**Kick-off: indoor guide robot with a haptic device**

Museums and science centres ask us for a self-driving robot that leads a visually impaired visitor through an exhibition. The left hand holds a fixed handle. The right holds a pen that pushes back, so that the visitor feels directions and shapes. We expect to build 20 a year in our own small workshop, and the venues' technicians will service them with hand tools.

What it has to do:

- Lead at a walking pace of 1 m/s on dry indoor floors, up 1:12 ramps and over cable covers 10 mm high.
- Stop short of people and obstacles, even if its main computer hangs. Bystanders need an emergency stop within reach on either side.
- Stay put when a visitor pushes or pulls the handle with 70 N in any level direction, or leans on it with 250 N. The forward push may come while the robot is stopping.
- Offer the handle between 1.0 and 1.3 m above the floor, for a standing adult.
- Push back at the pen with 1.75 N for as long as needed, up to 240 mm from the device's own pivot. The pen must move freely when no force is wanted, and survive 30 N against the ends of its travel.
- Guide for nine hours, with waits between tours, and charge overnight. It must not drive off while plugged in.
- Let staff push it away when its power is dead.

Limits:

- At most 550 mm wide, since the visitor and others share the doorways.
- At most 1.5 m high, so that staff can see over it.
- Able to turn round on the spot in a corridor 1.5 m wide.
- At most 80 kg, for two people and a van's ramp.
- Sighted companions need a screen on it.

Parts and assembly should cost no more than 25,000 euros a robot. Processes and suppliers are open.

---

**What the handle does to the base**

The handle sets the layout. A hand at 1.12 m, pushing with 70 N, makes far more trouble than driving does. The handle has to stand behind the body, where the visitor walks, so I put it 588 mm behind the drive axle.

I make the body 450 mm wide and 720 long, with two drive wheels in the middle so that it turns about its own centre, and a swivel caster near each corner. All six wheels on a rigid chassis fail on a cable cover: with the front casters 10 mm up, the drive wheels hang about 5 mm clear. Sprung drive wheels keep the floor, but they push the body up just when the visitor leans. About the rear casters the body's weight holds 58.9 kg x 9.81 x 0.243 m = 140 N m. Springs that press each tyre down with 107 N take 57 of that, and a 250 N lean needs 81. Almost nothing is left.

So on each side a rocker joins the drive wheel to the front caster. It swings 5° either way on an 11.85 mm pin, which moves the axle 13.5 mm against the body, and the weight alone loads the tyres. The rear casters are rigid and take the lean. The pins are now the body's front support, so they go well forward, 155 mm ahead of the axle. There the weight holds the body down with 58.9 x 9.81 x 0.177 = 102 N m. A 70 N push one metre above the pins takes 70, and a stop at 0.9 m/s² adds about 21. That fixes the braking: a gentle ramp, not a slammed brake.

The rockers are 12 mm aluminium plate, cut by laser, with their fitted holes reamed in one set-up. Acetal bushes run on the pins, and rubber buffers end the swing.

**Driving and stopping**

Climbing 1:12 at 68 kg takes 55 N. With the visitor pulling back it takes 125 N, or 125 x 0.085 / 2 = 5.3 N m a wheel on average. The handle stands left of the centre, so the left wheel takes 94 N of that, or 8 N m while the pull lasts. I buy 170 mm hub motors rated at 6 N m and 12 peak, with encoder and brake built on. They run at 124 rpm, which is 1.1 m/s. A gearmotor with its own bearings and brake would need more width and more made pieces.

From 1.1 m/s the robot stops in 0.11 + 1.1² / (2 x 0.9) = 0.78 m, including 0.1 s of delay. Two safety lidars at opposite corners look out through a 40 mm slot all round the body, and watch 0.9 m ahead at full speed. They act through a safety relay wired to the motor driver, so the computer has no say. At creep speed a soft safety edge round the front is the guard. Four stop buttons sit on the two sides, at 1,049 and 397 mm. A hand lever opens both brakes through Bowden cables, and the charging plug carries a third pole that forbids driving.

The battery is 25.6 V and 30 Ah, 768 Wh. Nine hours allow 85 W on average. It lies low between the wheels.

**A pen that the hand can push back**

Gears would give the torque, but the hand would feel their friction and backlash. I use a cord drive: a 4.6 mm capstan on a coreless motor winds a 0.3 mm cord round a 76 mm drum. The ratio is 76.3 / 4.9 = 15.6, so 59 mN m becomes 0.87 N m after 5% of losses. Yaw, shoulder and elbow all use it.

Both links are 140 mm long. The elbow stops 30° short of straight, so the reach is 2 x 140 x cos 15° = 270 mm. There 1.75 N needs 0.47 N m, and I estimate the arm's own weight at 0.38. Even if the shoulder's motor bore all of it, 0.85 is under 0.87. A motor at the elbow would add 0.17 kg x 9.81 x 0.14 m = 0.23 N m and overload it. So the elbow's motor stays in the turret, and a second cord inside the hollow upper arm carries its torque out, 1:1. At the motor's peak of 1.6 N m that cord pulls 1.6 / 0.0074 = 216 N on a small pulley, so swaged balls in pockets hold it, not friction.

Three passive axes at the wrist run in small ball bearings with magnetic angle sensors. Pins, bars and screws end all travels but the wrist's pitch, where pen and fork meet directly. The yaw's is a single 5 mm hardened pin. With the pen in line with the arm it takes 30 x 0.37 / 0.0165 = 670 N, which bends it with 670 x 6.5 / 12.3 = 350 MPa.

**Holding the handle apart from the arm**

The handle gets its own bar on the shelf, so a lean never passes through the device. The shelf is 12 mm aluminium on two milled brackets, clamped in slotted posts. At the bracket's tip a lean gives 250 x 0.332 = 83 N m. If only the bar's 44 mm strip worked there, it would see 83,000 / 1,056 = 79 MPa, well within the 276 at which 6061-T6 yields. A force sensor under the handle reads the visitor's hand.

**Twenty a year**

The cost aim rules out moulds. A set at 40,000 euros would put 2,000 on each robot of the first year. The covers are therefore 2 and 3 mm aluminium sheet, cut by laser, bent, and rolled at the corners to R35. Inside them a frame of 30 mm slotted profile stands on 4 mm plates. Shafts, drums and bushes are turned. Cheeks and arm halves are milled, each with its bearing seats in one set-up. Hollow shapes, such as the column, the drum guards and the lidar's plinth, are printed in nylon. Motors, casters, lidars, computer, screen and converters are bought.

**Leads that turn with the arm**

Two motor leads and the sensors' lead rise through the hollow yaw shaft in a nylon liner. The sensors' lead crosses shoulder and elbow in free bows, held by silicone at each end. At the wrist the leads bend in coils and a spiral, and do not twist. In the body, three ducts carry cables across the lidar slot.

**Building and servicing**

The base comes first: posts and pillars on the floor plate, then rockers, casters, top plate, battery and skirts. Frame and electronics follow, then the body shell from above, the cabinet and the cap. The haptic device is built on the bench; it and the handle are bolted on last. The battery draws out to the rear once the rear skirt and two thumb screws are off. A door in the cabinet's back opens to the shelves.

**Check against the brief**

- Width: met, 485 mm over the stop buttons, with the pen held in. Drawn out to the right, the pen reaches 362 mm from the centre, which makes 243 + 362 = 605: missed, and the yaw's right stop must move in. Height: met, 1,360 mm.
- Corridor: met with the pen held in. Shelf and handle sweep 636 mm from the centre, and the guarded circle is 1,380 mm across. Drawn right out, the pen reaches 745 mm, past that circle. So the computer turns the robot on the spot only while the arm's encoders and the wrist's sensors read the pen inside it. If it hangs, its commands cease, and the separate controller that passes them on stops the wheels.
- Mass: met on paper. My first estimate is 60 kg, and the sum of the pieces gives 68.
- Speed: met, 1.1 m/s. Cable covers and ramp: to be tested, except that a pull on the ramp is missed. Torque suffices for a short pull; how long the left motor bears 8 N m, over its rated 6, has to be asked of its maker. But if the visitor pulls back on the ramp, the left tyre needs friction of about 94 / 107 = 0.9, and slips. The covers need sloping sides: at a square 10 mm edge the front casters ask for 2 x 118 x 0.93 = 219 N, and the tyres grip with 0.6 x 214 = 128. The buyer has still to be asked about theirs; if any are square, all four casters need larger wheels, since the rear pair asks for about 200 N too.
- Stopping: 0.78 m within a 0.9 m field, to be tested. Missed below the lidars' plane: there a depth camera guards the floor, and it is no rated safety sensor. The floor ahead needs a rated one on the safety relay, such as a third lidar low in the front. Its slot in the skirt, which must keep fingers off the casters and rockers, has to be worked out, and its cost counted. Above the plane, too, only unrated sensors see a table's edge: missed until a rated one covers the body's height.
- Emergency stops: met, two on each side.
- Push during a stop: missed for grip. The handle stands 170 mm left of the centre, so the left tyre takes 70 x 0.36 / 0.38 = 66 N of the push. With 31 N from braking that makes 97, and it grips with only about 0.6 x 107 = 64, so the robot slews. Against tipping it is 102 against 91 N m at 68 kg, to be tested. At 60 kg it would be 88 against 88, so I weigh the first robot and add ballast if it is light. On the way down a 1:12 ramp the slope adds 58.9 x 9.81 x 0.083 x 0.4 = 19 N m, and the rear casters would lift: missed there. The pins must move forward until the body holds well over 91 + 19 = 110 N m, and the front casters further still, to leave the tyres more load; with ballast and a softer tread each tyre must grip with well over 66 + 36 + 33 = 135 N, reckoned at 80 kg on the slope, which also covers the climb and the push at rest. That asks 135 x 0.085 = 11.5 N m of a motor with 12 at its peak, to be tested; and should the power fail, the brakes bite on such tyres with up to 2 x 10 / 0.085 = 235 N, not the ramp's 80 x 0.9 = 72, so tipping has to be worked out for that stop too. The length and ballast it takes have to be worked out within 80 kg; none of this list's changes is drawn yet, and the robot is not released without them.
- Push forward or pull back at rest: just missed, 66 against 64 N on the left tyre.
- Lean: met by statics, 81 against 140 N m. With a pull on top, and the rear casters swung forward after reversing, 159 N m stand against 140 from the body and about 28 from the rockers. That leaves the tyres almost no load, and the robot slides back. The rear casters must move back toward the handle; how far has to be worked out with the visitor's feet in mind.
- Sideways: missed. Beyond 0.6 x 107 x 0.38 / 0.588, about 41 N, it slews on its tyres. The full 550 mm of width would give only about 49, so I keep the narrow body. The push also tips load off one tyre, so it slews even sooner, and better tyres alone won't surely hold 70 N. The rear casters must lock at rest, both wheel and swivel, and the hand lever must free them too; their hold is to be tested.
- Handle: met, 1,039 to 1,238 mm.
- Pen: reach met, 270 mm. Force met by calculation: the elbow's motor takes its share, so the shoulder's bears 1.75 x 0.14 = 0.25 N m and at most the arm's 0.38, or 0.63 against 0.87. The motors' heat over a long session, free movement and 30 N at the stops are to be tested.
- Nine hours: not shown, and to be tested. Driving without a pause, with every unit at its rating, I expect six. The electronics' ratings alone take about 79 of the 85 W, before converter losses, wheels and pen. A day's real draw has to be worked out; if it is over, units must sleep between tours or the battery must grow.
- Charging lock, brake release and screen: met. Overnight charging: met with the robot switched off; a 5 A charger, which isn't among the model's parts yet, takes 30 / 5 = 6 hours.
- Service with hand tools: met for battery and electronics. Tensioning the arm's cords takes practice.
- Cost: not costed, so not shown. Sheet covers, printed nylon and bought drives serve it, but parts and assembly must be priced against the 25,000 euros before release.

design.py (build123d, millimetres) builds the pieces and their assembly, and ends with product, the parts list, where each made piece names the folder of its shop programs. Its other words: bodies: what moves as one, the first standing still; joins: how the copies of a body hold; joints: a tree, each at 0 in the pose drawn; stops: copies that meet at the end of a range; couples: gears, screws, belts and cables; rolls: how it runs on the floor; cables: drawn only; order: each copy with the way it comes from, and how far; show: about six seconds of the product at work; along: threaded on before the wire is fixed; carries: the load of its use; yearly: how many are made in a year; spec: the ratings, loads, sizes and flows of such a product; drives: what moves each axis; tools: tool points with their payload. Part 1 of 5:

FILE: design.py
"""Indoor guide robot with a haptic device. It drives toward -y; its left side is +x."""

import math
from functools import partial

from build123d import *


X, Y, Z = Vector(1, 0, 0), Vector(0, 1, 0), Vector(0, 0, 1)
SIDES = (1, -1)

# ---- Body
WIDTH, LENGTH, CORNER = 450, 720, 35
SIDE, END = WIDTH / 2, LENGTH / 2
SLOT_LOW, SLOT_HIGH = 225, 265  # the lidar slot, all round
STEP_TOP, ROOF_TOP, CAP_HEIGHT = 480, 1110, 50
TOWER_BACK, CABINET_BACK = -210, 140
SKIN, LID, PLATE = 2, 3, 4  # covers, lids and chassis plates
EDGE_BREAK = 0.3  # the chamfer on cut edges that a hand meets
LIP, LIP_HOLE = 28, 16  # a cover's flange, and its screws from the outer face
LIP_X = SIDE - LIP_HOLE
WAIST_Z, STEP_Z, ROOF_Z, DECK_Z = SLOT_HIGH + PLATE, STEP_TOP - LID, ROOF_TOP - LID, ROOF_TOP + CAP_HEIGHT
DECK_TOP, TOP_PLATE_Z = DECK_Z + LID, SLOT_LOW - PLATE
SEAM, SEAM_Y = 0.4, 310  # the skirt's rear comes off with its bumper, and the rest slides off forward
BUMPER_Z, BUMPER_HEIGHT, BUMPER_THICK = 42, 36, 12
EDGE_Y, EDGE_Z = -230, BUMPER_Z + BUMPER_HEIGHT / 2  # round the front and both its corners, back to here, the bumper is a safety edge
RECESS_WIDTH, RECESS_LOW, RECESS_HIGH, RECESS_WALL, SCREEN_TILT = 320, 785, 1017, 54, 11
SCREEN, SCREEN_GLASS, SCREEN_UP, BEZEL = (250, 172), (222, 130), 107, 3
SCREEN_BODY, VESA = (234, 154, 26), 75  # VESA 75, M4
BRACKET, BRACKET_PAD, PAD_SQUEEZE = (264, 100), (12, 100, 3), 0.5
SLIT, SLIT_UP, SPEAKER, SPEAKER_X = (100, 4), 12, (44, 16, 8), 25
WINDOW, WINDOW_Z, WINDOW_LAP = (132, 52), 407, 8
SONAR_D, SONAR_X, CORNER_SONAR_Z, EYE_Z = 18, 102, 193, 702
STOPS = [(-283, 1049), (263, 397)]  # y and z of the stop buttons
CUP_D, CUP_DEEP, CUP_FLOOR, CUP_LIP, BUTTON_HOLE = 50, 6, 2.5, 1.5, 22.3  # IEC 60947 panel hole
BUTTON_RIM, BUTTON_HIGH = (12, 18), 23.5  # latched 4.5 in, the whole rim still stands above the cup's lip, for the fingers that twist it free
SWITCH_X, SWITCH_Z, SWITCH_BODY = 135, 160, (48, 48, 45)  # main switch and charge socket in the skirt's back
RESET_AT, RELEASE_AT = (-115, 1060), (-110, 420)  # x and z of the reset button in the cabinet's back, and of the brakes' hand release in the rear panel
REAR_GAP, REAR_PANEL, REAR_PANEL_Z = 300, (356, 196), 373
REAR_PANEL_HOLES = [(x, REAR_PANEL_Z + z) for x in (-165, 165) for z in (-65, 65)]
FAN, FAN_HOLES, FAN_DEEP = 80, 71.5, 25
HATCH, DOOR, DOOR_Z = (196, 380), (240, 420), 720
DOOR_HOLES = [(x, DOOR_Z + z) for x in (-110, 110) for z in (-170, 170)]
GROMMETS, GROMMET_HOLE = [(140, 925), (140, 585)], 10  # x and z in the cabinet's back
SHELL_FOOT_Y, CABINET_Y, STEP_Y, TOWER_Y = (-150, 230), (-100, 60), (185, 270), (-270, -228)  # cover screws
PEG_Y, PEG_HOLE = (-175, 90), 7.3  # the cabinet's sides stand on cap screws' heads, and tilt out once their outer screws are undone
ROLL_ROOM = 40  # the shell's flanges end so far short of its corners, clear of the top roll
CABINET_MID = (STEP_Z + ROOF_Z) / 2
CABINET_BACK_Z = [CABINET_MID + k * 260 for k in (-1, 0, 1)]
DECK_POSTS = [(s * x, y) for s in SIDES for x, y in ((185, -325), (120, -228))]
MAST_Y, PLINTH, PLINTH_WALL = -285, (200, 110, 49), 3
PLINTH_HOLES = [(x, y) for x in (-89, 89) for y in (-44, 44)]
LIDAR_D, LIDAR_FOOT, LIDAR_BAND, LIDAR_LID, LIDAR_PINS = 104, 16, 40, 27, 88.9
PUCK_X, GLANDS, ROOF_WINDOW = -164, [(120, -282), (168, -262)], (370, 70)

# ---- Chassis, all
FLOOR_Z = 44
FLOOR_TOP = FLOOR_Z + PLATE
FLOOR_INSET = SKIN + 2 * PLATE
FRONT_TAB, REAR_TAB, REAR_TAB_X, SIDE_TAB, SIDE_TAB_Y, TAB_HIGH = 200, 28, 97, 50, 200, 36
WHEEL_D, TYRE, TRACK, HUB_D, AXLE_D, AXLE_FLATS = 170, 50, 380, 126, 16, 14
AXLE_Z = WHEEL_D / 2
CARRIER, CARRIER_X = (36, 46, 24), 128
CAP, CAP_PINCH = (*CARRIER[:2], 8), 0.4  # the cap bears on the axle's flat, clear of the carrier
CAP_HOLES, CAP_DOWELS = [(x, y) for x in (-9, 9) for y in (-15, 15)], [(0, s * 15) for s in SIDES]
CAP_Z = AXLE_Z + AXLE_FLATS / 2
CARRIER_Z = CAP_Z - CAP_PINCH - CARRIER[2]
CASTER_X, CASTER_Y = 155, (290, -280)  # as far out as they can swivel inside the skirt
CASTERS = [(s * CASTER_X, y) for y in CASTER_Y for s in SIDES]
CASTER_D, CASTER_TRAIL, CASTER_HOLES, CASTER_PLATE, CASTER_WELLS = 75, 25, 44, 60, ((134, 43), (146, 48))  # each well's diameter, and where it opens to the corner
BRIDGE_Z, BRIDGE, BRIDGE_X, BRIDGE_Y = CAP_Z + CAP[2], 5, (79, 215), (183, 349)
BRIDGE_TOP = BRIDGE_Z + BRIDGE
# On each side a rocker joins the drive wheel to the front caster, so that all six wheels keep the floor without springs.
# The rear casters are rigid, and bear what the user leans and pulls on the grip. The pivots are the body's front support: they lie so far ahead
# that its weight holds it down with 102 N m, against 91 from a push of 70 N at the grip during a stop at 0.9 m/s2
ROCKER, ROCKER_SWING, ROCKER_DOWEL = 12, 5, (5, 30)  # 5 degrees let the wheel follow the floor by 22 mm
ROCKER_WAIST, ROCKER_SLOT, ROCKER_SLOT_Y = -97, (55, 26), -220  # it is narrow from here back, beside the tyre
ROCKER_TOP = BRIDGE_Z + ROCKER
PIVOT_X, PIVOT_Y, PIVOT_D, PIVOT_BLOCK = 149, -155, 12, (78, 40, 24)
PIVOT_Z = ROCKER_TOP + PIVOT_BLOCK[2] / 2
BLOCK_HOLES, BLOCK_DOWELS = [(x, y) for x in (-28, 28) for y in (-14, 14)], [(0, s * 14) for s in SIDES]
BUSH_D, BUSH_LONG, BUSH_FLANGE, BUSH_PLAY, POST_FLATS = 16, 20, (22, 2), 0.3, 22
POST_OFFSET = PIVOT_BLOCK[0] / 2 + BUSH_FLANGE[1] + BUSH_PLAY + POST_FLATS / 2
POSTS = [(s * (PIVOT_X + t * POST_OFFSET), PIVOT_Y) for s in SIDES for t in SIDES]
PIVOT_CLIP, PIVOT_GROOVE = (9, 18.5, 1.1), POST_OFFSET + POST_FLATS / 2 + 0.5  # DIN 6799 E-clip: groove, outside, thickness
PIVOT_GROOVE_WIDE, PIVOT_PLAY = 1.3, 0.15
STOP_POST, BUFFER, STOP_POSTS = (20, 42), 5, [(s * 120, PIVOT_Y + t * 45) for s in SIDES for t in SIDES]
PILLARS = [(s * x, y) for s in SIDES for x, y in ((198, 195), (90, 195), (90, 338))]  # the inner ones guide the battery's tray
FRONT_PILLARS = [(s * 45, -328) for s in SIDES]
PILLAR_FLATS, PILLAR_STUD, RELIEF, END_TAP = 16, 16, (6.2, 2.5), 15
SLOT_PILLARS, SLOT_PILLAR_D = [(s * 120, t * 180) for s in SIDES for t in SIDES], 25
DUCTS, DUCT_HOLE = [(0, -215), (135, 235), (-135, 235)], 56
BOWDEN_D, BOWDEN_BEND, BOWDEN_Z = 5, 50, 175  # the brakes' Bowden cables: their conduit, its least bend radius, and the height at which they run to the hubs
BATTERY, BATTERY_Y, PAD, BAR, ROD_Y, ROD = (150, 300, 146), 40, 2, (30, 350), 165, 165
ROD_STANDOFF = 10  # pressed into the tray from below, so that a rod draws its flush head into the sheet; the bar's nuts go half a turn past touch
BATTERY_PLUGS = dict(plus=(-55, 120), minus=(-25, 120), charge=(45, 120))  # x and height on its back
TRAY_WIDE, TRAY_Y, TRAY_WALL, TRAY_HANDLE = 160, (-142, 344), 20, (120, 46)  # the battery's tray draws out to the rear, once the rear skirt is off
TRAY_HOLES, KEEPERS = [(s * 45, 318) for s in SIDES], [(s * 55, -130) for s in SIDES]
KEEPER, KEEPER_NECK = (18, 22), (10, SKIN + 0.4)
BATTERY_Z, RODS = FLOOR_TOP + SKIN, [(0, BATTERY_Y + s * ROD_Y) for s in SIDES]
SCANNERS, SCANNER_HEAD_D, SCANNER_HOLES, SCANNER_PLUGS = [(-180, -315), (180, 315)], 52, 46, dict(network=(-12, 0), fields=(12, 0), select=(0, -18))
POWER_BOARD, POWER_BOARD_Y, POWER_BOARD_HOLES = (150, 90), 205, [(x, y) for x in (-70, 70) for y in (-40, 40)]
POWER_IN, POWER_OUT = (-42, 26), (42, 26)  # XT60 plugs
POWER_BOND, BOND_AT = (62, 0), (100, 150)  # the bonding lead's terminal on the board, and its screw in the mid plate
POWER_BRANCHES = [(x, -34) for x in (-24, -8, 8, 24)]  # 19 V, 12 V and 5 V converters, safety relay
POWER_ENABLE, POWER_PRECHARGE = (40, -34), (56, -34)  # the precharge relay's coil, and its resistor's outlet
BOARD, STANDOFF = 1.6, 12

# ---- Frame of 30 x 30 profile with 8 mm slots
PROFILE, PROFILE_SLOT, PROFILE_LIP, PROFILE_CORE, PROFILE_BORE = 30, 8.2, 2.2, 12, 6.8
PROFILE_CELLS, PROFILE_CELL_D = 23.2, 4.2  # the hollows in its corners
HALF = PROFILE / 2
END_THREAD, RAIL_HEAD, POST_HEAD = 18, 15, 11  # depth of the M8 threads, and the room for sunk heads
FRAME_X, RAIL = 175, 320
FRAME_REAR = CABINET_BACK - SKIN - HALF
FRAME_FRONT = FRAME_REAR - RAIL - PROFILE
FRAME_MID = (FRAME_FRONT + FRAME_REAR) / 2
UPRIGHTS = [(s * FRAME_X, y) for s in SIDES for y in (FRAME_FRONT, FRAME_REAR)]
CROSS_RAIL_Z = (WAIST_Z + ROOF_Z) / 2
SIDE_RAIL_Z = (CROSS_RAIL_Z - 150, CROSS_RAIL_Z + 150)
SHELF, SHELF_LIP, SHELF_SCREW_Y = (380, 304), 16, 115
SHELF_TOP = [z + HALF + SKIN for z in SIDE_RAIL_Z]
REAR_POST_Z, REAR_POST, REAR_POST_BOLTS = 503, 600, (60, 560)
POST_SPACER = (25, 3)  # the rear posts bear on the uprights through the cabinet's back, not on its paint
POST_FRONT = FRAME_REAR + HALF + POST_SPACER[1]
POST_Y_MID, POST_BACK = POST_FRONT + HALF, POST_FRONT + PROFILE
CAMERA, CAMERA_Y, CAMERA_HOLES, CAMERA_STAND = (90, 25, 25), -351, 45, (70, 40)
CAMERA_TILT, CAMERA_KNEE = 15, 25  # it looks down, to see the floor ahead; its stand bends so far under it
DEPTH_CAMERA = Pos(0, CAMERA_Y, WINDOW_Z) * Rot(90 + CAMERA_TILT, 0, 0) * Pos(0, 0, -CAMERA[2])
_, STAND_Y, STAND_KNEE_Z = (DEPTH_CAMERA * Pos(0, -CAMERA_KNEE, 0)).position
RELAY, RELAY_AT, DIN_RAIL, DIN_HOLES = (90, 105, 100), (-91, 32), 120, 100  # EN 60715 top-hat rail, 35 x 7.5

# ---- Cased units: where each stands, its size, and its sockets (x, y on its top), all
UNITS = {
    "Motor driver": ((0, -200, FLOOR_TOP), (140, 97, 31), dict(plus=(12, 2), minus=(-12, 2), left=(60, -5), right=(-60, -5), left_signals=(44, -5), right_signals=(-44, -5), bus=(0, -12), stop=(-12, -12), speed=(12, -12))),
    "Main fuse": ((-143, 222, BRIDGE_TOP), (50, 30, 30), dict(battery=(14, 0), switch=(-14, 0))),
    "Charge fuse": ((143, 222, BRIDGE_TOP), (50, 30, 20), dict(socket=(14, 0), battery=(-14, 0))),
    "Contactor": ((0, 100, WAIST_Z), (56, 46, 55), dict(board=(16, 12), driver=(16, -10), precharge=(0, -10), coil=(-16, 10), mirror=(-16, -10))),
    "Converter 19 V": ((-115, 295, WAIST_Z), (80, 55, 28), dict(supply=(20, -15), out=(-25, -15))),
    "Converter 12 V": ((0, 295, WAIST_Z), (80, 55, 28), dict(supply=(-8, -15), out=(16, -15), screen=(30, -15), fan=(-28, -15))),
    "Converter 5 V": ((115, 295, WAIST_Z), (80, 55, 28), dict(supply=(-20, -15), ground=(2, -15), out=(25, -15))),
    "Inertial unit": ((60, 0, WAIST_Z), (36, 36, 16), dict(bus=(0, 0))),
    "Computer": ((-50, -80, SHELF_TOP[0]), (180, 150, 55), {name: (-75 + 21 * k, -62) for k, name in enumerate(("supply", "antenna", "screen", "camera", "eye", "controller", "haptic", "network"))}),
    "Network switch": ((108, -80, SHELF_TOP[0]), (70, 120, 28), dict(supply=(-26, -48), front=(-10, -48), rear=(6, -48), top=(22, -48), computer=(-26, 10))),
    "Controller": ((0, -110, SHELF_TOP[1]), (140, 90, 30), dict(supply=(-55, -33), bus=(-33, -33), sonars=(-11, -33), computer=(11, -33), inertial=(33, -33), grip=(55, 33), relay=(-55, 33), floor=(-33, 33))),
}
EAR, SOCKET = 12, 6  # a unit's screw flange, and the height of its plugs

# ---- Haptic shelf and grip
TABLE_TOP, TABLE_THICK, TABLE_HALF, TABLE_END = 1005, 12, 100, 440
TABLE_ARM, GRIP_AT, GRIP_BAR = (295, 365), (170, 588), 44
TABLE_Z = TABLE_TOP - TABLE_THICK
CLAMP_THICK, CLAMP_HIGH, CLAMP_HOLES = 14, (-58, 32), (23, -46)  # a bracket's plate on its post; heights count from the shelf's underside
CLAMP_REACH, CLAMP_ARM, CLAMP_ROOT, TABLE_HOLES = 85, (22, 14), 6, (29, 75)  # its arm under the shelf, at root and tip; places count from the post
ADAPTER, ADAPTER_Z = (36, 74, 24), 833
CELL_D, CELL_HIGH, CELL_HOLES = 44, 20, 24  # force sensor under the hand
FOOT_HIGH, FOOT_BORE, FOOT_PIN, FOOT_WAY = 14, 13, (4, 40), (12, 2, 7)  # the grip's foot on the sensor; its lead holes' x, y and diameter
FOOT_HOLES = [(x, y) for x in (-9, 9) for y in (-15, 15)]
GRIP, GRIP_HIGH, GRIP_CAP, GRIP_CAP_HIGH = (32, 22), 180, (38, 26), 33
GRIP_CORE_D, GRIP_CORE, GRIP_WAY_X, GRIP_WAY_D, GRIP_GROOVE = 14, 200, 11, 5.2, (3.5, 3)

# ---- Haptic device; heights count from the shelf, y from the yaw axis. Its shafts and stops bear 30 N at the stylus.
YAW_AT, SHOULDER_Z, UPPER_ARM, FOREARM = (10, 373), 123, 140, 140
YAW, SHOULDER, ELBOW, PITCH = 10, 35, 87, 10
YAW_RANGE, SHOULDER_RANGE, ELBOW_RANGE = (-20, 90), (-5, 95), (30, 135)  # from stop to stop; the yaw's left stop keeps the stylus off the hand on the grip
BASE_WIDTH, BASE_BACK, BASE_NOSE, BASE_HIGH, BASE_ROOF = 140, -131, 61, 24, 4
BASE_BOLTS = [(x, -75 + y) for x in (-40, 40) for y in (-40, 40)]  # four M6 on an 80 mm square
BASE_DOWEL, BASE_DOWELS, BASE_WAY_Y, BASE_WAY_D, TABLE_WAY = (5, 16), [(s * 56, -12) for s in SIDES], -77, 14, (-12, 180)
COLUMN_HIGH, COLUMN_FACE, COLUMN_FOOT, COLUMN_HEAD, COLUMN_WALL = 234, -61, (124, 68), (110, 48), 2.5
COLUMN_HOLES = [(s * 54, y) for s in SIDES for y in (-71, -102)]
INLET_X, INLET_Y, INLET_Z, INLET_BOSS = 22, -124, 98, 5
HOST_D, SUPPLY_D = 8, 12  # an M8 socket for the host and an M12 for the supply, so that their plugs can't be swapped
INLET_OUT, INLET_NUT, PLUG_THREAD = 12, 3, 8  # IEC 61076-2: beyond its flat nut, each socket has 9 of thread for the 8 that a coupling ring takes
HOST_PLUG, SUPPLY_PLUG = 27, 37  # from the socket's tip to the cable
PEDESTAL_D, PEDESTAL_TOP = 48, 46
YAW_MOTOR_Y, YAW_BORE, PEDESTAL_HOLES, SPIGOT_D = -105, 9, [(18, 4), (-18, 4), (0, -48)], 27
STOP_D, YAW_STOP_R, YAW_PIN, YAW_GROOVE, STOP_BAR_AT, STOP_BAR, ELBOW_STOP_R, ELBOW_GROOVE = 5, 16.5, 16, 3.5, 34, 55, 10, 2.5
DRUM_D, DRUM_WIDE, DRUM_NOSE, DRUM_WINDOW, DRUM_WINDOW_R, DRUM_HUB = 76, 8, 2, 20, 22, 12
ANCHORS = dict(yaw=135, arm=45)  # the pocket that holds both ends of a drum's cord; it faces away from the capstan at mid-travel
ANCHOR_POCKET, ANCHOR_MOUTH, ANCHOR_HORN = (15, 4.5), 8, 2  # its width and depth; its opening in the rim, and the radius that the cord takes there
ADJUSTER_AT, ADJUSTER_NECK, ADJUSTER_HEAD, ADJUSTER_BORE, ADJUSTER_EYE = (25, 9), (6, 3.5), (10, 3), 3.2, (1, 4)  # the eye's diameter, and its place from the axis
CAPSTAN_D, CAPSTAN, CAPSTAN_HUB, CAPSTAN_SCREW = 4.6, (7, 18), (7.6, 4), 16  # 15.6:1; places from the motor's face
CORD, CORD_AT, CORD_WRAPS, ELBOW_CORD, TURNBUCKLE = 0.3, 11.5, 6, 0.8, (3.2, 20)
CORD_BAND = (CORD_WRAPS + 1) * CORD  # the wraps walk along the capstan as it turns; they are wound so that the longer walk leads away from its hub
MOTOR_D, MOTOR_LONG, MOTOR_HOLES, MOTOR_PILOT, MOTOR_SHAFT, MOTOR_LEAD = 26, 65, 17, 10, 3, 15
MOTOR_AT = (24, -50)  # from the shoulder axis
CHEEK_X, CHEEK, GUARD, GUARD_WALL = 23, 6, 16, 2
CHEEK_LINE = [(0, 0, 42), (-24, -57, 17), (24, -57, 17)]
GUARD_HOLES, FLOOR_SCREW_Y, FLOOR_DOWEL_Y, FLOOR_DOWEL = [(0, -50), (0, -60)], 7, 14, (4, 10)
SPACER, SPACER_D, YAW_SPACER_D, SPACER_PLAY, TURRET_FLOOR = 5, 10.5, 14.8, 0.1, (2 * CHEEK_X, 36, 8)
TURRET_Z = PEDESTAL_TOP + SPACER
FLAT, FLAT_DEEP = 5, 0.5  # a shaft's flat for a set screw
LINER_BORE, LINER_OUT = 8, 1  # a nylon tube keeps the leads off the yaw shaft's edges
ARM_HALF, ARM_HIGH, ARM_WALL, ARM_ROOT_R, ARM_TIP_R, ARM_ROOM = 11, 23, 2, 15, 13, 5
ARM_ISLANDS, ARM_NOTCHES, ARM_KEY_WAY, FLANGE, FLANGE_HOLES = (50, 90), (31, 70, 109), 3.5, 3, 9.5
PULLEY_D, ELBOW_SHAFT_D, PULLEY_CORD, PULLEY_SCREW = 14, 6, -2, 1.5  # cord and set screw lie side by side
PULLEY_RIM, PULLEY_GROOVE, BALL_D, BALL_BORE, BALL_POCKET = 17, 1.1, 2.4, 1.3, (2.5, 1.8)  # the cord runs in a groove; its swaged balls lie in pockets, their middles 1.1 under the rim
BALL_ANGLES = dict(drive=-120, elbow=90)  # each stays 30 degrees or more inside its wrap from stop to stop
FORK_GAP, FORK_PRONG, FORK_HIGH, FORK_BRIDGE, FORK_BEVEL, FORK_ROOT = 24, 5, 16, (30, 42), 8, 3.5
ELBOW_FLATS = [PULLEY_SCREW, *[s * (FORK_GAP + FORK_PRONG) / 2 for s in SIDES]]
TUBE_D, TUBE, TUBE_FROM = 12, 80, 32
TUBE_BORE, TUBE_HOLLOW, TUBE_SEAT, TUBE_PIN = 8, (10, 52), 24, 3
SPINDLE_BORE, NOSE_SEAT, NOSE_WAY, YOKE_WAY, YOKE_WAY_Y, YOKE_GROOVE = 1.6, 9, 2, 2.5, -17, (3, 2)  # the gimbal's leads run inside its spindles
NOSE_WINDOW, SPIRAL_ROOM = (4, 5), 2  # the stylus's lead leaves the nose by this hole (diameter, place), into the room beside it
GIMBAL_LEAD, COIL_R, COIL, COIL_TURNS, SPIRAL, SPIRAL_TURNS = 0.8, 2.8, (34, 64), 12, (4.2, 6.4), 2.25  # the leads' slack: a coil in each tube, a spiral round the pitch pin
SHOULDER_BOW, BOW_BEND = [(0, 0, 74), (20, -11, 88)], 6  # the arm's lead has slack for the shoulder between the cheeks
ELBOW_BOW, FORK_BOW = [(-11, 136, -14.5), (-11, 144, -14.5)], [(-2, 23, 7), (0, 29, 0)]  # and for the elbow, from under the arm round to the grommet between the fork's prongs
GIMBAL_WASHER, GIMBAL_SPACER, SPINDLE_ROOT, SENSOR, MAGNET = 1, 12, 7, 4, (1.2, 2)  # the magnet's start behind its bearing, and its width
NOSE_WIDE, NOSE_R, NOSE_LONG, NOSE_HEEL, STOP_R, PIN_D = 10, 6, 17, 14, 10.5, 3
YOKE_BACK, YOKE_BRIDGE, YOKE_GAP, YOKE_PRONGS, YOKE_HIGH, YOKE_BEVEL, YOKE_ROOT = 27, 8, NOSE_WIDE + 2 * SPIRAL_ROOM, (5, 9), 14, 1.5, 2.5
WRIST_RING, WRIST_D, WRIST_LONG, SLEEVE_D, SLEEVE, SLEEVE_FROM = (16, 7), 14, 15, 16, 49, 35
HAPTIC_BOARD, HAPTIC_BOARD_Z, HAPTIC_BOARD_HOLES = (76, 130), 152, [(x, y) for x in (-34, 34) for y in (-61, 61)]
HAPTIC_PLUGS = dict(yaw=(-24, -40), shoulder=(0, -40), elbow=(24, -40), gimbal=(0, -55), supply=(-20, 57), host=(20, 57))
BOARD_STAND_Y, BOARD_STAND, BOARD_STAND_HOLES = -66, (84, 196, 20), [(s * 28, -79) for s in SIDES]

# ---- Standard parts and fits
FIT = 0.02  # off a shaft that slides into a reamed hole, on a pin that is pressed in
SLOT_PLAY, DOWEL_SEAT = 1, 9  # a dowel's slot is so much longer than wide; the depth of a blind seat
CLEAR = {2: 2.4, 3: 3.4, 4: 4.5, 5: 5.5, 6: 6.6, 8: 9}
PITCHES = {2: 0.4, 3: 0.5, 4: 0.7, 5: 0.8, 6: 1, 8: 1.25}
CLINCH_HOLE, WASHER = {3: 4.2, 4: 5.4, 6: 8.7}, (4.3, 9, 0.8)
B684, B686, B688, B6801 = (4, 9, 4, 5.6), (6, 13, 5, 8.2), (8, 16, 5, 10.6), (12, 21, 5, 14.9)  # bore, outside, width, inner ring
CLIP_GROOVE = (3.2, 0.7)  # for a DIN 6799 E-clip
PIN_GROOVE = YOKE_GAP / 2 + 1 + B684[2]
PITCH_SPACER = SPIRAL_ROOM + 0.9  # from the nose to a bearing, less 0.1 of play


# ---- Features that many pieces share
def housing(bearing):
    """The bore in which a bearing's outer ring is bonded."""
    return bearing[1] + FIT


def at(point, way=Z, along=None):
    """A place whose z points the given way."""
    way = Vector(way).normalized()
    return Plane(Vector(point), along or (Y if abs(way.X) > 0.9 else X - way * way.X), way).location


def square(pitch, centre=(0, 0)):
    return [(centre[0] + s * pitch / 2, centre[1] + t * pitch / 2) for s in SIDES for t in SIDES]


def ring_of(radius, count, start=0):
    return [(radius * math.cos(a), radius * math.sin(a)) for a in (math.radians(start + 360 * k / count) for k in range(count))]


def circles(points, d):
    """Round holes in the sketch that is open."""
    with Locations(*points):
        Circle(d / 2, mode=Mode.SUBTRACT)


def chamfered(corners):
    """Corners (r, z) or (r, z, chamfer) as plain points."""
    points = []
    for k, (r, z, *c) in enumerate(corners):
        here = Vector(r, z)
        near = [Vector(*corners[(k + step) % len(corners)][:2]) for step in (-1, 1)]
        points += [here + (n - here).normalized() * c[0] for n in near] if c else [here]
    return [(p.X, p.Y) for p in points]


def turned(*corners, place=Location(), mode=Mode.ADD):
    """Revolves a half section about the place's z."""
    plane = Plane(place)
    with BuildSketch(Plane(plane.origin, plane.x_dir, -plane.y_dir)) as half:
        Polygon(*chamfered(corners), align=None)
    revolve(half.sketch, Axis(plane.origin, plane.z_dir), mode=mode)


def block(size, centre=(0, 0), z=0, r=0, mode=Mode.ADD):
    """An upright block that stands on z, with round corners if r is given."""
    with BuildSketch(Plane.XY.offset(z)) as outline, Locations(centre):
        RectangleRounded(size[0], size[1], r) if r else Rectangle(size[0], size[1])
    extrude(outline.sketch, size[2], mode=mode)


def peg(point, way, d, length, mode=Mode.ADD):
    with Locations(at(point, way)):
        Cylinder(d / 2, length, align=(Align.CENTER, Align.CENTER, Align.MIN), mode=mode)


def hole(point, way, d, depth):
    peg(point, way, d, depth, Mode.SUBTRACT)


def seat(point, way, d, depth, lead=0.3):
    """A fitting bore with its lead-in."""
    turned((0, 0), (d / 2 + lead, 0), (d / 2, lead), (d / 2, depth), (0, depth), place=at(point, way), mode=Mode.SUBTRACT)


def dowel_slot(pair, d, depth, lead=0.3):
    """Up from z = 0, for the second of two dowels. It points at the first, so that it clocks the piece and leaves their distance free"""
    first, second = map(Vector, pair)
    with BuildSketch(Plane(second, second - first, Z)) as slot:
        SlotOverall(d + SLOT_PLAY, d)
    extrude(slot.sketch, depth, mode=Mode.SUBTRACT)
    with BuildSketch(Plane(second, second - first, Z)) as mouth:
        SlotOverall(d + SLOT_PLAY + 2 * lead, d + 2 * lead)
    extrude(mouth.sketch, lead, taper=45, mode=Mode.SUBTRACT)


def drilled(point, way, d, depth):
    """A blind hole that ends in the drill's point."""
    turned((0, 0), (d / 2, 0), (d / 2, depth), (0, depth + 0.3 * d), place=at(point, way), mode=Mode.SUBTRACT)


def tapped(point, way, d, depth):
    """A blind thread; the drill goes three pitches deeper."""
    drilled(point, way, round(d - PITCHES[d], 1), depth + 3 * PITCHES[d])
    hole(point, way, d, depth)


def countersunk(point, way, d, depth):
    """For an ISO 10642 screw."""
    head, r = 1.12 * d, CLEAR[d] / 2
    turned((0, 0), (head, 0), (r, head - r), (r, depth), (0, depth), place=at(point, way), mode=Mode.SUBTRACT)


def flats(d, heights):
    """For set screws, on the +y side of a shaft that runs along z."""
    for z in heights:
        block((d, d, FLAT), (0, d - FLAT_DEEP), z - FLAT / 2, mode=Mode.SUBTRACT)


def stop_groove(centre, r, angles, pin, depth):
    """An arc in a face that looks up, 1 wider than the pin which it lets go from one angle to the other"""
    play = math.degrees(0.5 / r)
    with BuildSketch(Plane(centre)) as slot:
        SlotArc(Edge.make_circle(r, start_angle=angles[0] + play, end_angle=angles[1] - play), pin + 1)
    extrude(slot.sketch, -depth, mode=Mode.SUBTRACT)


def wrap(wheels):
    """The outline that a taut band takes round circles (x, y, r), given anticlockwise."""
    normals = []
    for (x, y, r), (u, v, s) in zip(wheels, wheels[1:] + wheels[:1]):
        turn = math.atan2(v - y, u - x) - math.acos((r - s) / math.hypot(u - x, v - y))
        normals.append(Vector(math.cos(turn), math.sin(turn)))
    edges = []
    for k, (x, y, r) in enumerate(wheels):
        u, v, s = wheels[(k + 1) % len(wheels)]
        come, go = normals[k - 1], normals[k]
        edges.append(Edge.make_tangent_arc(Vector(x, y) + come * r, Z.cross(come), Vector(x, y) + go * r))
        edges.append(Edge.make_line(Vector(x, y) + go * r, Vector(u, v) + go * s))
    return Face(Wire(edges))


def break_edges(sheet, spot):
    """Chamfers the cut edges all round that side of a formed sheet on which the spot lies; round holes, which are filled, stay as cut."""
    faces = {face: face.edges() for face in sheet.faces()}
    side, cut = [sheet.faces().sort_by_distance(spot)[0]], []
    for face in side:
        for edge in [edge for wire in face.wires() if wire.edges().filter_by(GeomType.LINE) for edge in wire.edges()]:
            other = next(f for f in faces if f != face and edge in faces[f])
            if other.normal_at(edge @ 0.5).dot(face.normal_at(edge @ 0.5)) < 0.5:
                cut.append(edge)
            elif other not in side:
                side.append(other)
    chamfer(cut, EDGE_BREAK)


def flange(start, end, wall, lip, length, t=SKIN, reliefs=()):
    """Bends a flange, inside radius t, whose sharp outer corner would run from start to end.
    wall and lip point from that corner along the sheet and along the flange; reliefs name the ends (0, 1) that lie inside the sheet."""
    start, run = Vector(start), Vector(end) - Vector(start)
    way, plane = run.normalized(), Plane(start, wall, wall.cross(lip))
    with BuildSketch(plane) as corner:
        Rectangle(2 * t, t, align=Align.MIN)
    extrude(corner.sketch, run.length, dir=way, mode=Mode.SUBTRACT)
    for k in reliefs:
        with BuildSketch(Plane(start + run * k + way * (k - 0.5) * t, wall, lip)) as relief:
            SlotOverall(6 * t, t)
        extrude(relief.sketch, t, mode=Mode.SUBTRACT)
    with BuildSketch(plane) as section:
        with Locations((2 * t, 2 * t)):
            Circle(2 * t)
            Circle(t, mode=Mode.SUBTRACT)
        Rectangle(2 * t, 2 * t, align=Align.MIN, mode=Mode.INTERSECT)
        with Locations((0, 2 * t)):
            Rectangle(t, length - 2 * t, align=Align.MIN)
    extrude(section.sketch, run.length, dir=way)


def band(low, high, inside=0, t=SKIN):
    """A wall round the body's plan, whose outer face lies so far inside the body's."""
    with BuildSketch(Plane.XY.offset(low)) as plan:
        RectangleRounded(WIDTH - 2 * inside, LENGTH - 2 * inside, CORNER - inside)
        RectangleRounded(WIDTH - 2 * (inside + t), LENGTH - 2 * (inside + t), CORNER - inside - t, mode=Mode.SUBTRACT)
    extrude(plan.sketch, high - low)


def body_plan(front, back):
    """The body's plan between two values of y, in the sketch that is open."""
    RectangleRounded(WIDTH, LENGTH, CORNER)
    with Locations((0, (front + back) / 2)):
        Rectangle(2 * WIDTH, back - front, mode=Mode.INTERSECT)


def ears(name):
    """The screw holes of a cased unit, about its own middle."""
    width, length, _ = UNITS[name][1]
    return [(s * (width + EAR) / 2, y) for s in SIDES for y in ((0,) if length < 60 else (12 - length / 2, length / 2 - 12))]


def ears_of(*names, origin=(0, 0)):
    return [(UNITS[n][0][0] + x - origin[0], UNITS[n][0][1] + y - origin[1]) for n in names for x, y in ears(n)]


DIAGONAL = math.sqrt(0.5)
CORNER_SONARS = [at((s * (SIDE - CORNER * (1 - DIAGONAL)), -s * (END - CORNER * (1 - DIAGONAL)), CORNER_SONAR_Z), (s, -s, 0), Vector(s, s, 0)) for s in SIDES]
SKIRT_SCREWS = [at((s * SIDE, t * SIDE_TAB_Y, EDGE_Z), X * s) for s in SIDES for t in SIDES] + [at((s * REAR_TAB_X, END, EDGE_Z), Y) for s in SIDES]
ROOF_HOLES = [(s * LIP_X, y) for s in SIDES for y in TOWER_Y + CABINET_Y]
SHELF_HOLES = [(s * FRAME_X, t * SHELF_SCREW_Y) for s in SIDES for t in SIDES]
CAMERA_FEET = [(s * 22, STAND_Y + 26) for s in SIDES]
DIN_FEET = [(RELAY_AT[0] + s * DIN_HOLES / 2, RELAY_AT[1]) for s in SIDES]
WAIST_UNITS = ("Converter 19 V", "Converter 12 V", "Converter 5 V", "Inertial unit", "Contactor")
SHELF_UNITS = ("Computer", "Network switch", "Controller")


# ---- Covers. Those that wrap round the body are built on the robot's own axis and floor.
BEFORE_SEAM, BEHIND_SEAM = Plane((0, SEAM_Y - SEAM / 2, 0), X, -Y), Plane((0, SEAM_Y + SEAM / 2, 0), X, Y)


def skirt_wall(side):
    band(FLOOR_Z, SLOT_LOW)
    for place in SKIRT_SCREWS:
        hole(place.position, -Plane(place).z_dir, CLEAR[4], SKIN)
    for place in CORNER_SONARS:
        hole(place.position, -Plane(place).z_dir, SONAR_D, 3 * SKIN)
    split(bisect_by=side)


def make_skirt(dressed=True):
    with BuildPart() as skirt:
        skirt_wall(BEFORE_SEAM)
        hole((0, -END, EDGE_Z), Y, 6, SKIN)  # for the safety edge's lead
        if dressed:
            break_edges(skirt, (0, -END, SWITCH_Z))
            break_edges(skirt, (0, SKIN - END, SWITCH_Z))
    return skirt.part


def make_rear_skirt(dressed=True):
    with BuildPart() as skirt:
        skirt_wall(BEHIND_SEAM)
        for s in SIDES:
            hole((s * SWITCH_X, END, SWITCH_Z), -Y, BUTTON_HOLE, SKIN)
        if dressed:
            break_edges(skirt, (0, END, SWITCH_Z))
            break_edges(skirt, (0, END - SKIN, SWITCH_Z))
    return skirt.part


def make_bumper():
    """One side's strip, from the safety edge to the seam; x is the robot's y."""
    with BuildPart() as bumper:
        with BuildSketch():
            with Locations(((EDGE_Y + SEAM_Y) / 2, 0)):
                Rectangle(SEAM_Y - EDGE_Y - SEAM, BUMPER_HEIGHT)
            circles([(s * SIDE_TAB_Y, 0) for s in SIDES], BUMPER_THICK)  # room for the skirt's screw heads
        extrude(amount=BUMPER_THICK)
    return bumper.part


def make_rear_bumper():
    with BuildPart() as bumper:
        band(BUMPER_Z, BUMPER_Z + BUMPER_HEIGHT, -BUMPER_THICK, BUMPER_THICK)
        for s in SIDES:  # room for the skirt's screw heads
            hole((s * REAR_TAB_X, END, EDGE_Z), Y, BUMPER_THICK, BUMPER_THICK)
        split(bisect_by=BEHIND_SEAM)
    return bumper.part


def make_body_shell(dressed=True):
    with BuildPart() as shell:
        band(WAIST_Z, ROOF_Z)
        block((2 * WIDTH, LENGTH, ROOF_Z), (0, TOWER_BACK + END), STEP_Z, mode=Mode.SUBTRACT)
        block((REAR_GAP, 2 * SKIN, STEP_Z), (0, END - SKIN), mode=Mode.SUBTRACT)
        straight, across = END - CORNER - ROLL_ROOM, SIDE - CORNER - ROLL_ROOM
        for s in SIDES:
            x, inward = s * SIDE, X * -s
            flange((x, -straight, WAIST_Z), (x, straight, WAIST_Z), Z, inward, LIP, reliefs=(0, 1))
            flange((x, TOWER_BACK + SKIN, STEP_Z), (x, straight, STEP_Z), -Z, inward, LIP, reliefs=(1,))
            block((SKIN, SKIN, 3 * SKIN), (x - s * SKIN / 2, TOWER_BACK + SKIN / 2), STEP_Z - 3 * SKIN, mode=Mode.SUBTRACT)
            flange((x, -straight, ROOF_Z), (x, TOWER_BACK, ROOF_Z), -Z, inward, LIP, reliefs=(0,))
            for y in SHELL_FOOT_Y:
                hole((s * LIP_X, y, WAIST_Z), Z, CLEAR[4], SKIN)
                hole((s * LIP_X, y, STEP_Z), -Z, 10, SKIN)  # for the driver
            for y in PEG_Y + STEP_Y:
                hole((s * LIP_X, y, STEP_Z), -Z, CLINCH_HOLE[4], SKIN)
            for y, z in STOPS:
                hole((x, y, z), inward, CUP_D, SKIN)
        flange((-across, -END, ROOF_Z), (across, -END, ROOF_Z), -Z, Y, LIP, reliefs=(0, 1))
        for x, y in ROOF_HOLES:
            if y < TOWER_BACK:
                hole((x, y, ROOF_Z), -Z, CLINCH_HOLE[4], SKIN)
        for x, z in REAR_PANEL_HOLES:
            hole((x, END, z), -Y, CLINCH_HOLE[4], SKIN)
        with BuildSketch(Plane.XZ.offset(END)):
            with Locations((0, (RECESS_LOW + RECESS_HIGH) / 2)):
                Rectangle(RECESS_WIDTH, RECESS_HIGH - RECESS_LOW)
            with Locations((0, WINDOW_Z)):
                SlotOverall(*WINDOW)
            with Locations((SONAR_X, WINDOW_Z), (-SONAR_X, WINDOW_Z), (0, EYE_Z)):
                Circle(SONAR_D / 2)
        extrude(amount=-SKIN, mode=Mode.SUBTRACT)
        for s in SIDES:  # the recess's side walls
            x = s * RECESS_WIDTH / 2
            flange((x, -END, RECESS_LOW + SKIN), (x, -END, RECESS_HIGH - SKIN), X * s, Y, RECESS_WALL, reliefs=(0, 1))
        if dressed:
            break_edges(shell, (0, -END, STEP_Z))
    return shell.part


PANEL_HIGH = (RECESS_HIGH - RECESS_LOW) / math.cos(math.radians(SCREEN_TILT))


def make_screen_panel(dressed=True):
    """The recess's leaning back and its ceiling. Its face lies on z = 0 and looks along +z; y runs up the slope."""
    tilt = math.radians(SCREEN_TILT)
    up, forward, knee = Vector(math.cos(tilt), math.sin(tilt)), Vector(-math.sin(tilt), math.cos(tilt)), Vector(PANEL_HIGH, 0)
    edge, outer_knee = knee + forward * PANEL_HIGH * math.sin(tilt), knee + Vector((1 + math.sin(tilt)) / math.cos(tilt), -1) * SKIN
    with BuildPart() as panel:
        with BuildSketch(Plane.YZ.offset(-RECESS_WIDTH / 2)) as section:
            Polygon((0, 0), (0, -SKIN), outer_knee, edge + up * SKIN, edge, knee, align=None)
            fillet(section.vertices().sort_by_distance(knee)[0], SKIN)
            fillet(section.vertices().sort_by_distance(outer_knee)[0], 2 * SKIN)
        extrude(amount=RECESS_WIDTH)
        with BuildSketch():
            with Locations((0, SCREEN_UP)):
                RectangleRounded(SCREEN_BODY[0] + 1, SCREEN_BODY[1] + 1, 2)
            with Locations((0, SLIT_UP)):
                SlotOverall(*SLIT)
        extrude(amount=-SKIN, mode=Mode.SUBTRACT)
        if dressed:
            break_edges(panel, (0, SLIT_UP / 2, 0))
    return panel.part


def make_screen_bracket():
    """Its legs squeeze two pads on the panel's back, so that the VESA screws draw the bezel tight"""
    width, high = BRACKET
    with BuildPart() as bracket:
        block((width, high, SKIN))
        for s in SIDES:
            flange((s * width / 2, -high / 2, 0), (s * width / 2, high / 2, 0), X * -s, Z, SCREEN_BODY[2] - BRACKET_PAD[2] + PAD_SQUEEZE)
        for x, y in square(VESA):
            hole((x, y, 0), Z, CLEAR[4], SKIN)
    return bracket.part


def make_bracket_pad():
    with BuildPart() as pad:
        block(BRACKET_PAD, r=2)
    return pad.part


def make_window():
    with BuildPart() as window:
        with BuildSketch():
            SlotOverall(WINDOW[0] + 2 * WINDOW_LAP, WINDOW[1] + 2 * WINDOW_LAP)
        extrude(amount=SKIN)
    return window.part


def make_stop_cup():
    r, bottom = CUP_D / 2 - 0.1, -CUP_DEEP - CUP_FLOOR
    with BuildPart() as cup:
        turned((r + 3, 0), (r + 3, CUP_LIP, 0.5), (r - 2, CUP_LIP, 0.5), (r - 2, -CUP_DEEP), (BUTTON_HOLE / 2, -CUP_DEEP), (BUTTON_HOLE / 2, bottom), (r, bottom, 1), (r, 0))
    return cup.part


def make_rear_panel():
    """With the fan's outlet"""
    with BuildPart() as panel:
        with BuildSketch():
            RectangleRounded(*REAR_PANEL, 5)
            circles([(x, z - REAR_PANEL_Z) for x, z in REAR_PANEL_HOLES] + square(FAN_HOLES), CLEAR[4])
            circles([(-RELEASE_AT[0], RELEASE_AT[1] - REAR_PANEL_Z)], BUTTON_HOLE)
            for k in range(-4, 5):
                with Locations((0, 8 * k)):
                    SlotOverall(round(2 * math.sqrt(37**2 - (8 * k) ** 2)), 5, mode=Mode.SUBTRACT)
        extrude(amount=SKIN)
    return panel.part


def make_step_lid():
    with BuildPart() as lid:
        with BuildSketch():
            body_plan(CABINET_BACK, END)
            circles([(s * LIP_X, y) for s in SIDES for y in STEP_Y], CLEAR[4])
        extrude(amount=LID)
    return lid.part


def make_cabinet_side():
    """The left one; turned over, it is the right one."""
    high, back = ROOF_Z - STEP_Z, CABINET_BACK - SKIN
    with BuildPart() as side:
        block((SKIN, back - TOWER_BACK, high), (SIDE - SKIN / 2, (back + TOWER_BACK) / 2), -high / 2)
        for s in SIDES:
            flange((SIDE, TOWER_BACK, s * high / 2), (SIDE, back - LIP - SKIN, s * high / 2), Z * -s, -X, LIP, reliefs=(1,))
            for y in CABINET_Y:
                hole((LIP_X, y, s * high / 2), Z * -s, CLINCH_HOLE[4], SKIN)
            for y in PEG_Y:
                hole((LIP_X, y, s * high / 2), Z * -s, PEG_HOLE, SKIN)
        flange((SIDE, back, -high / 2), (SIDE, back, high / 2), -Y, -X, LIP)
        for z in CABINET_BACK_Z:
            hole((LIP_X, back, z - CABINET_MID), -Y, CLINCH_HOLE[4], SKIN)
    return side.part


def make_cabinet_back():
    with BuildPart() as back:
        with BuildSketch():
            with Locations((0, CABINET_MID)):
                RectangleRounded(WIDTH, ROOF_Z - STEP_Z, 1)
            with Locations((0, DOOR_Z)):
                RectangleRounded(*HATCH, 10, mode=Mode.SUBTRACT)
            circles([(s * LIP_X, z) for s in SIDES for z in CABINET_BACK_Z], CLEAR[4])
            circles([(s * FRAME_X, REAR_POST_Z + z) for s in SIDES for z in REAR_POST_BOLTS], POST_SPACER[0] + 2)
            circles(DOOR_HOLES, CLINCH_HOLE[4])
            circles(GROMMETS, GROMMET_HOLE)
            circles([RESET_AT], BUTTON_HOLE)
        extrude(amount=SKIN)
    return back.part


def make_cabinet_door():
    """With the cooling air's inlet"""
    with BuildPart() as door:
        with BuildSketch():
            RectangleRounded(*DOOR, 6)
            circles([(x, z - DOOR_Z) for x, z in DOOR_HOLES], CLEAR[4])
            with Locations((0, 120)), GridLocations(100, 12, 2, 6):
                SlotOverall(80, 5, mode=Mode.SUBTRACT)
        extrude(amount=SKIN)
    return door.part


def make_roof():
    with BuildPart() as roof:
        with BuildSketch():
            body_plan(-END, CABINET_BACK)
            circles(ROOF_HOLES, CLEAR[4])
            circles(UPRIGHTS, CLEAR[8])
            circles(DECK_POSTS, CLEAR[5])
            with Locations((0, MAST_Y + 5)):  # for the deck's leads
                SlotOverall(*ROOF_WINDOW, mode=Mode.SUBTRACT)
        extrude(amount=LID)
    return roof.part


def make_cap_rim(dressed=True):
    with BuildPart() as rim:
        band(0, CAP_HEIGHT)
        split(bisect_by=Plane.XZ.offset(-TOWER_BACK))
        if dressed:
            break_edges(rim, (0, -END, CAP_HEIGHT / 2))
    return rim.part


def make_deck(dressed=True):
    """Its flange closes the cap's back."""
    with BuildPart() as deck:
        with BuildSketch():
            body_plan(-END, TOWER_BACK)
            circles(DECK_POSTS, CLEAR[5])
            circles([(x, MAST_Y + y) for x, y in PLINTH_HOLES], CLEAR[4])
            circles(GLANDS, 16.2)
            circles([(PUCK_X, MAST_Y)], 12.2)
        extrude(amount=LID)
        x = SIDE - SKIN - LID - 1
        flange((-x, TOWER_BACK, LID), (x, TOWER_BACK, LID), -Y, -Z, CAP_HEIGHT + LID - 0.5, LID, (0, 1))
        if dressed:
            break_edges(deck, (0, MAST_Y, LID))
    return deck.part


def make_plinth():
    width, length, high = PLINTH
    with BuildPart() as plinth:
        block(PLINTH, r=12)
        fillet(plinth.edges().group_by(Axis.Z)[-1], 5)
        block((width - 2 * PLINTH_WALL, length - 2 * PLINTH_WALL, high - 6), r=12 - PLINTH_WALL, mode=Mode.SUBTRACT)
        for x, y in PLINTH_HOLES:  # bosses for inserts
            block((19, 19, high - 5), (x, y), r=8)
            hole((x, y, 0), Z, 5, 9)
        hole((0, 0, high), -Z, 6.8, 6)  # for the lidar's 1/4-20 screw
        for s in SIDES:  # its locating pins
            turned((0, 0), (1.9, 0), (1.9, 3, 0.5), (0, 3), place=Pos(s * LIDAR_PINS / 2, 0, high))
    return plinth.part

# ---- Chassis
def make_floor_plate():
    x, y = SIDE - SKIN, END - SKIN
    with BuildPart() as plate:
        with BuildSketch():
            Rectangle(WIDTH - 2 * FLOOR_INSET, LENGTH - 2 * FLOOR_INSET)
            with Locations((SIDE, 0), (-SIDE, 0)):
                RectangleRounded(2 * (SIDE - CARRIER_X - CARRIER[0] / 2 - 2), WHEEL_D + 10, 10, mode=Mode.SUBTRACT)
            for along, (well, inset) in zip(CASTER_Y, CASTER_WELLS):
                circles([(s * CASTER_X, along) for s in SIDES], well)
                with Locations(*[(s * SIDE, math.copysign(END, along)) for s in SIDES]):
                    Rectangle(2 * (SIDE - CASTER_X + inset), 2 * (END - abs(along) + inset), mode=Mode.SUBTRACT)
            with Locations((0, 90)):  # under the battery's tray, which rides on its edges
                RectangleRounded(120, 380, 20, mode=Mode.SUBTRACT)
            circles(PILLARS + FRONT_PILLARS + POSTS + STOP_POSTS + KEEPERS, CLEAR[6])
            circles(TRAY_HOLES, CLINCH_HOLE[6])
            circles(ears_of("Motor driver"), 4)
        extrude(amount=PLATE)
        flange((-FRONT_TAB / 2, -y, 0), (FRONT_TAB / 2, -y, 0), Y, Z, TAB_HIGH, PLATE)  # backs the safety edge
        for s in SIDES:
            flange((s * REAR_TAB_X - REAR_TAB / 2, y, 0), (s * REAR_TAB_X + REAR_TAB / 2, y, 0), -Y, Z, TAB_HIGH, PLATE)
            for t in SIDES:
                flange((s * x, t * SIDE_TAB_Y - SIDE_TAB / 2, 0), (s * x, t * SIDE_TAB_Y + SIDE_TAB / 2, 0), X * -s, Z, TAB_HIGH, PLATE)
        for place in SKIRT_SCREWS:
            hole(place.position - Z * FLOOR_Z, -Plane(place).z_dir, 4, SKIN + PLATE)
        hole((0, -y, EDGE_Z - FLOOR_Z), Y, 6, PLATE)  # for the safety edge's lead
    return plate.part


def make_caster_bridge():
    """Carries the left rear caster and a fuse holder; turned over, it is the right one."""
    with BuildPart() as bridge:
        with BuildSketch():
            with Locations((sum(BRIDGE_X) / 2, sum(BRIDGE_Y) / 2)):
                RectangleRounded(BRIDGE_X[1] - BRIDGE_X[0], BRIDGE_Y[1] - BRIDGE_Y[0], 10)
            with Locations((SIDE, END)):
                Rectangle(80, 80, rotation=45, mode=Mode.SUBTRACT)
            circles(PILLARS[:3], CLEAR[8])
            circles(square(CASTER_HOLES, CASTERS[0]), CLINCH_HOLE[6])
            circles(ears_of("Charge fuse"), 4)
        extrude(amount=BRIDGE)
    return bridge.part


def make_lower_pillar():
    high = BRIDGE_Z - FLOOR_TOP
    with BuildPart() as pillar:
        with BuildSketch():
            RegularPolygon(PILLAR_FLATS / 2, 6, major_radius=False)
        extrude(amount=high)
        turned((0, high), (RELIEF[0] / 2, high), (RELIEF[0] / 2, high + RELIEF[1]), (4, high + RELIEF[1]), (4, high + PILLAR_STUD, 1), (0, high + PILLAR_STUD))  # M8, with its relief
        tapped((0, 0, 0), Z, 6, END_TAP)
    return pillar.part


def make_upper_pillar():
    high = TOP_PLATE_Z - BRIDGE_TOP
    with BuildPart() as pillar:
        with BuildSketch():
            RegularPolygon(PILLAR_FLATS / 2, 6, major_radius=False)
        extrude(amount=high)
        tapped((0, 0, 0), Z, 8, END_TAP)
        tapped((0, 0, high), -Z, 6, END_TAP)
    return pillar.part


def tie_bar(across):
    """A hexagon bar from the floor plate to the top plate."""
    high = TOP_PLATE_Z - FLOOR_TOP
    with BuildSketch() as section:
        RegularPolygon(across / 2, 6, major_radius=False)
    extrude(section.sketch, high)
    tapped((0, 0, 0), Z, 6, END_TAP)
    tapped((0, 0, high), -Z, 6, END_TAP)


def make_front_pillar():
    with BuildPart() as pillar:
        tie_bar(PILLAR_FLATS)
    return pillar.part


def make_slot_pillar():
    high = SLOT_HIGH - SLOT_LOW
    with BuildPart() as pillar:
        turned((4, 0), (SLOT_PILLAR_D / 2, 0, 0.5), (SLOT_PILLAR_D / 2, high, 0.5), (4, high))  # tapped M8 right through
    return pillar.part


def make_cable_duct():
    high, r = SLOT_HIGH - SLOT_LOW - 0.4, DUCT_HOLE / 2 - 0.25
    with BuildPart() as duct:
        turned((r - 2.5, -PLATE, 0.8), (r, -PLATE, 0.8), (r, 0), (r + 2, 0), (r + 2, high), (r, high), (r, high + PLATE, 0.8), (r - 2.5, high + PLATE, 0.8))
    return duct.part


def make_top_plate():
    inside = SKIN + 0.3
    with BuildPart() as plate:
        with BuildSketch():
            RectangleRounded(WIDTH - 2 * inside, LENGTH - 2 * inside, CORNER - inside)
            circles(PILLARS + FRONT_PILLARS + POSTS, CLEAR[6])
            circles(SLOT_PILLARS, CLEAR[8])
            circles(DUCTS, DUCT_HOLE)
            circles(SCANNERS, SCANNER_HEAD_D + 1)
            circles([p for c in SCANNERS for p in square(SCANNER_HOLES, c)], CLEAR[3])
        extrude(amount=PLATE)
    return plate.part


def make_mid_plate():
    with BuildPart() as plate:
        with BuildSketch():
            RectangleRounded(WIDTH, LENGTH, CORNER)
            circles(SLOT_PILLARS + UPRIGHTS, CLEAR[8])
            circles(DUCTS, DUCT_HOLE)
            circles([(s * LIP_X, y) for s in SIDES for y in SHELL_FOOT_Y] + CAMERA_FEET + DIN_FEET + [BOND_AT] + ears_of(*WAIST_UNITS), 4)
            circles([(x, POWER_BOARD_Y + y) for x, y in POWER_BOARD_HOLES], CLINCH_HOLE[3])
        extrude(amount=PLATE)
    return plate.part


def make_battery_tray():
    """A drawer: its front slides under two keepers, and two thumb screws hold its rear."""
    (front, back), (wide, high), slot = TRAY_Y, TRAY_HANDLE, KEEPER_NECK[0] + 1
    with BuildPart() as tray:
        with BuildSketch():
            with Locations((0, (front + back) / 2)):
                Rectangle(TRAY_WIDE, back - front)
            with Locations(*[(x, front) for x, _ in KEEPERS]):
                SlotCenterToCenter(2 * (KEEPERS[0][1] - front), slot, rotation=90, mode=Mode.SUBTRACT)
                Rectangle(slot + 2, slot + 2, rotation=45, mode=Mode.SUBTRACT)  # lead-in
            circles(TRAY_HOLES, CLEAR[6])
            circles(RODS, CLINCH_HOLE[6])
        extrude(amount=SKIN)
        for s in SIDES:
            flange((s * TRAY_WIDE / 2, front, 0), (s * TRAY_WIDE / 2, back, 0), X * -s, Z, TRAY_WALL)
        flange((-wide / 2, back + 2 * SKIN, 0), (wide / 2, back + 2 * SKIN, 0), -Y, Z, high)
        with BuildSketch(Plane.XZ.offset(-back - 2 * SKIN)), Locations((0, high / 2 + SKIN)):  # for the hand
            SlotOverall(90, 24)
        extrude(amount=SKIN, mode=Mode.SUBTRACT)
    return tray.part


def make_tray_keeper():
    (d, high), (neck_d, neck) = KEEPER, KEEPER_NECK
    with BuildPart() as keeper:
        turned((0, 0), (neck_d / 2, 0), (neck_d / 2, neck), (d / 2, neck, 1), (d / 2, high, 0.5), (0, high))
        tapped((0, 0, 0), Z, 6, END_TAP)
    return keeper.part


def make_battery_pad():
    with BuildPart() as pad:
        block((BAR[0], BATTERY[1] - 10, PAD), r=2)
    return pad.part


def make_battery_bar():
    with BuildPart() as bar:
        with BuildSketch():
            RectangleRounded(*BAR, 6)
            circles([(0, s * ROD_Y) for s in SIDES], CLEAR[6])
        extrude(amount=PLATE)
    return bar.part


# ---- Wheel suspension
AXLE_BED = AXLE_Z - AXLE_FLATS / 2 - CARRIER_Z


def make_rocker():
    """The left one; turned over, it is the right one."""
    (x, y), half, (long, wide, _) = CASTERS[2], CASTER_PLATE / 2, PIVOT_BLOCK
    inner, outer, tail, knee = CARRIER_X - CAP[0] / 2, CARRIER_X + CAP[0] / 2, CAP[1] / 2 + 3, PIVOT_Y + wide / 2 + 3
    with BuildPart() as rocker:
        with BuildSketch() as plan:
            Polygon((outer, tail), (inner, tail), (inner, STOP_POSTS[1][1] - 15), (x - half, y + half), (x - half, y - half - 3), (PIVOT_X + long / 2, y - half - 3), (PIVOT_X + long / 2, knee), (outer, ROCKER_WAIST), align=None)
            fillet(plan.vertices(), 6)
            with Locations((x + 6, ROCKER_SLOT_Y)):
                SlotOverall(*ROCKER_SLOT, rotation=90, mode=Mode.SUBTRACT)
            circles([(CARRIER_X + u, v) for u, v in CAP_HOLES] + [(PIVOT_X + u, PIVOT_Y + v) for u, v in BLOCK_HOLES], CLEAR[6])
            circles([(CARRIER_X + u, v) for u, v in CAP_DOWELS] + [(PIVOT_X + u, PIVOT_Y + v) for u, v in BLOCK_DOWELS], ROCKER_DOWEL[0])
            circles(square(CASTER_HOLES, (x, y)), 6)
        extrude(amount=ROCKER)
    return rocker.part


def make_wheel_carrier():
    """Hangs under the rocker, and draws the hub motor's axle up against the cap. Its four screws are tightened crosswise to 4 N m, and no more."""
    width, _, high = CARRIER
    with BuildPart() as carrier:
        block(CARRIER, r=3)
        block((width, AXLE_D + 0.1, high), z=AXLE_BED, mode=Mode.SUBTRACT)
        for x, y in CAP_HOLES:
            tapped((x, y, high), -Z, 6, 17)
        for x, y in CAP_DOWELS:
            seat((x, y, high), -Z, ROCKER_DOWEL[0], high)
    return carrier.part


def make_axle_cap():
    with BuildPart() as cap:
        with BuildSketch():
            RectangleRounded(*CAP[:2], 3)
            circles(CAP_HOLES, CLEAR[6])
            circles(CAP_DOWELS, CLEAR[5])
        extrude(amount=CAP[2])
    return cap.part


def make_pivot_block():
    long, _, high = PIVOT_BLOCK
    with BuildPart() as pivot:
        block(PIVOT_BLOCK, r=3)
        for s in SIDES:
            seat((s * long / 2, 0, high / 2), X * -s, BUSH_D, long / 2, 0.5)
        for x, y in BLOCK_HOLES:
            tapped((x, y, 0), Z, 6, END_TAP)
        seat((*BLOCK_DOWELS[0], 0), Z, ROCKER_DOWEL[0], high)
        dowel_slot(BLOCK_DOWELS, ROCKER_DOWEL[0] + FIT, DOWEL_SEAT)
        hole((*BLOCK_DOWELS[1], high), -Z, CLEAR[6], high - DOWEL_SEAT)  # the dowel's tip stands free above its slot
    return pivot.part


def make_pivot_bush():
    """Pressed in by 0.06; 0.09 of play is left on the pin."""
    bore, r, (flange_d, flange_high) = PIVOT_D / 2, BUSH_D / 2 + 0.03, BUSH_FLANGE
    with BuildPart() as bush:
        turned((bore, -BUSH_LONG), (r, -BUSH_LONG, 0.5), (r, 0), (flange_d / 2, 0), (flange_d / 2, flange_high, 0.3), (bore, flange_high, 0.5))
    return bush.part


def make_pivot_post():
    """The pin's hole runs along y, across its flats."""
    with BuildPart() as post:
        tie_bar(POST_FLATS)
        hole((0, POST_FLATS / 2, PIVOT_Z - FLOOR_TOP), -Y, PIVOT_D, POST_FLATS)
    return post.part
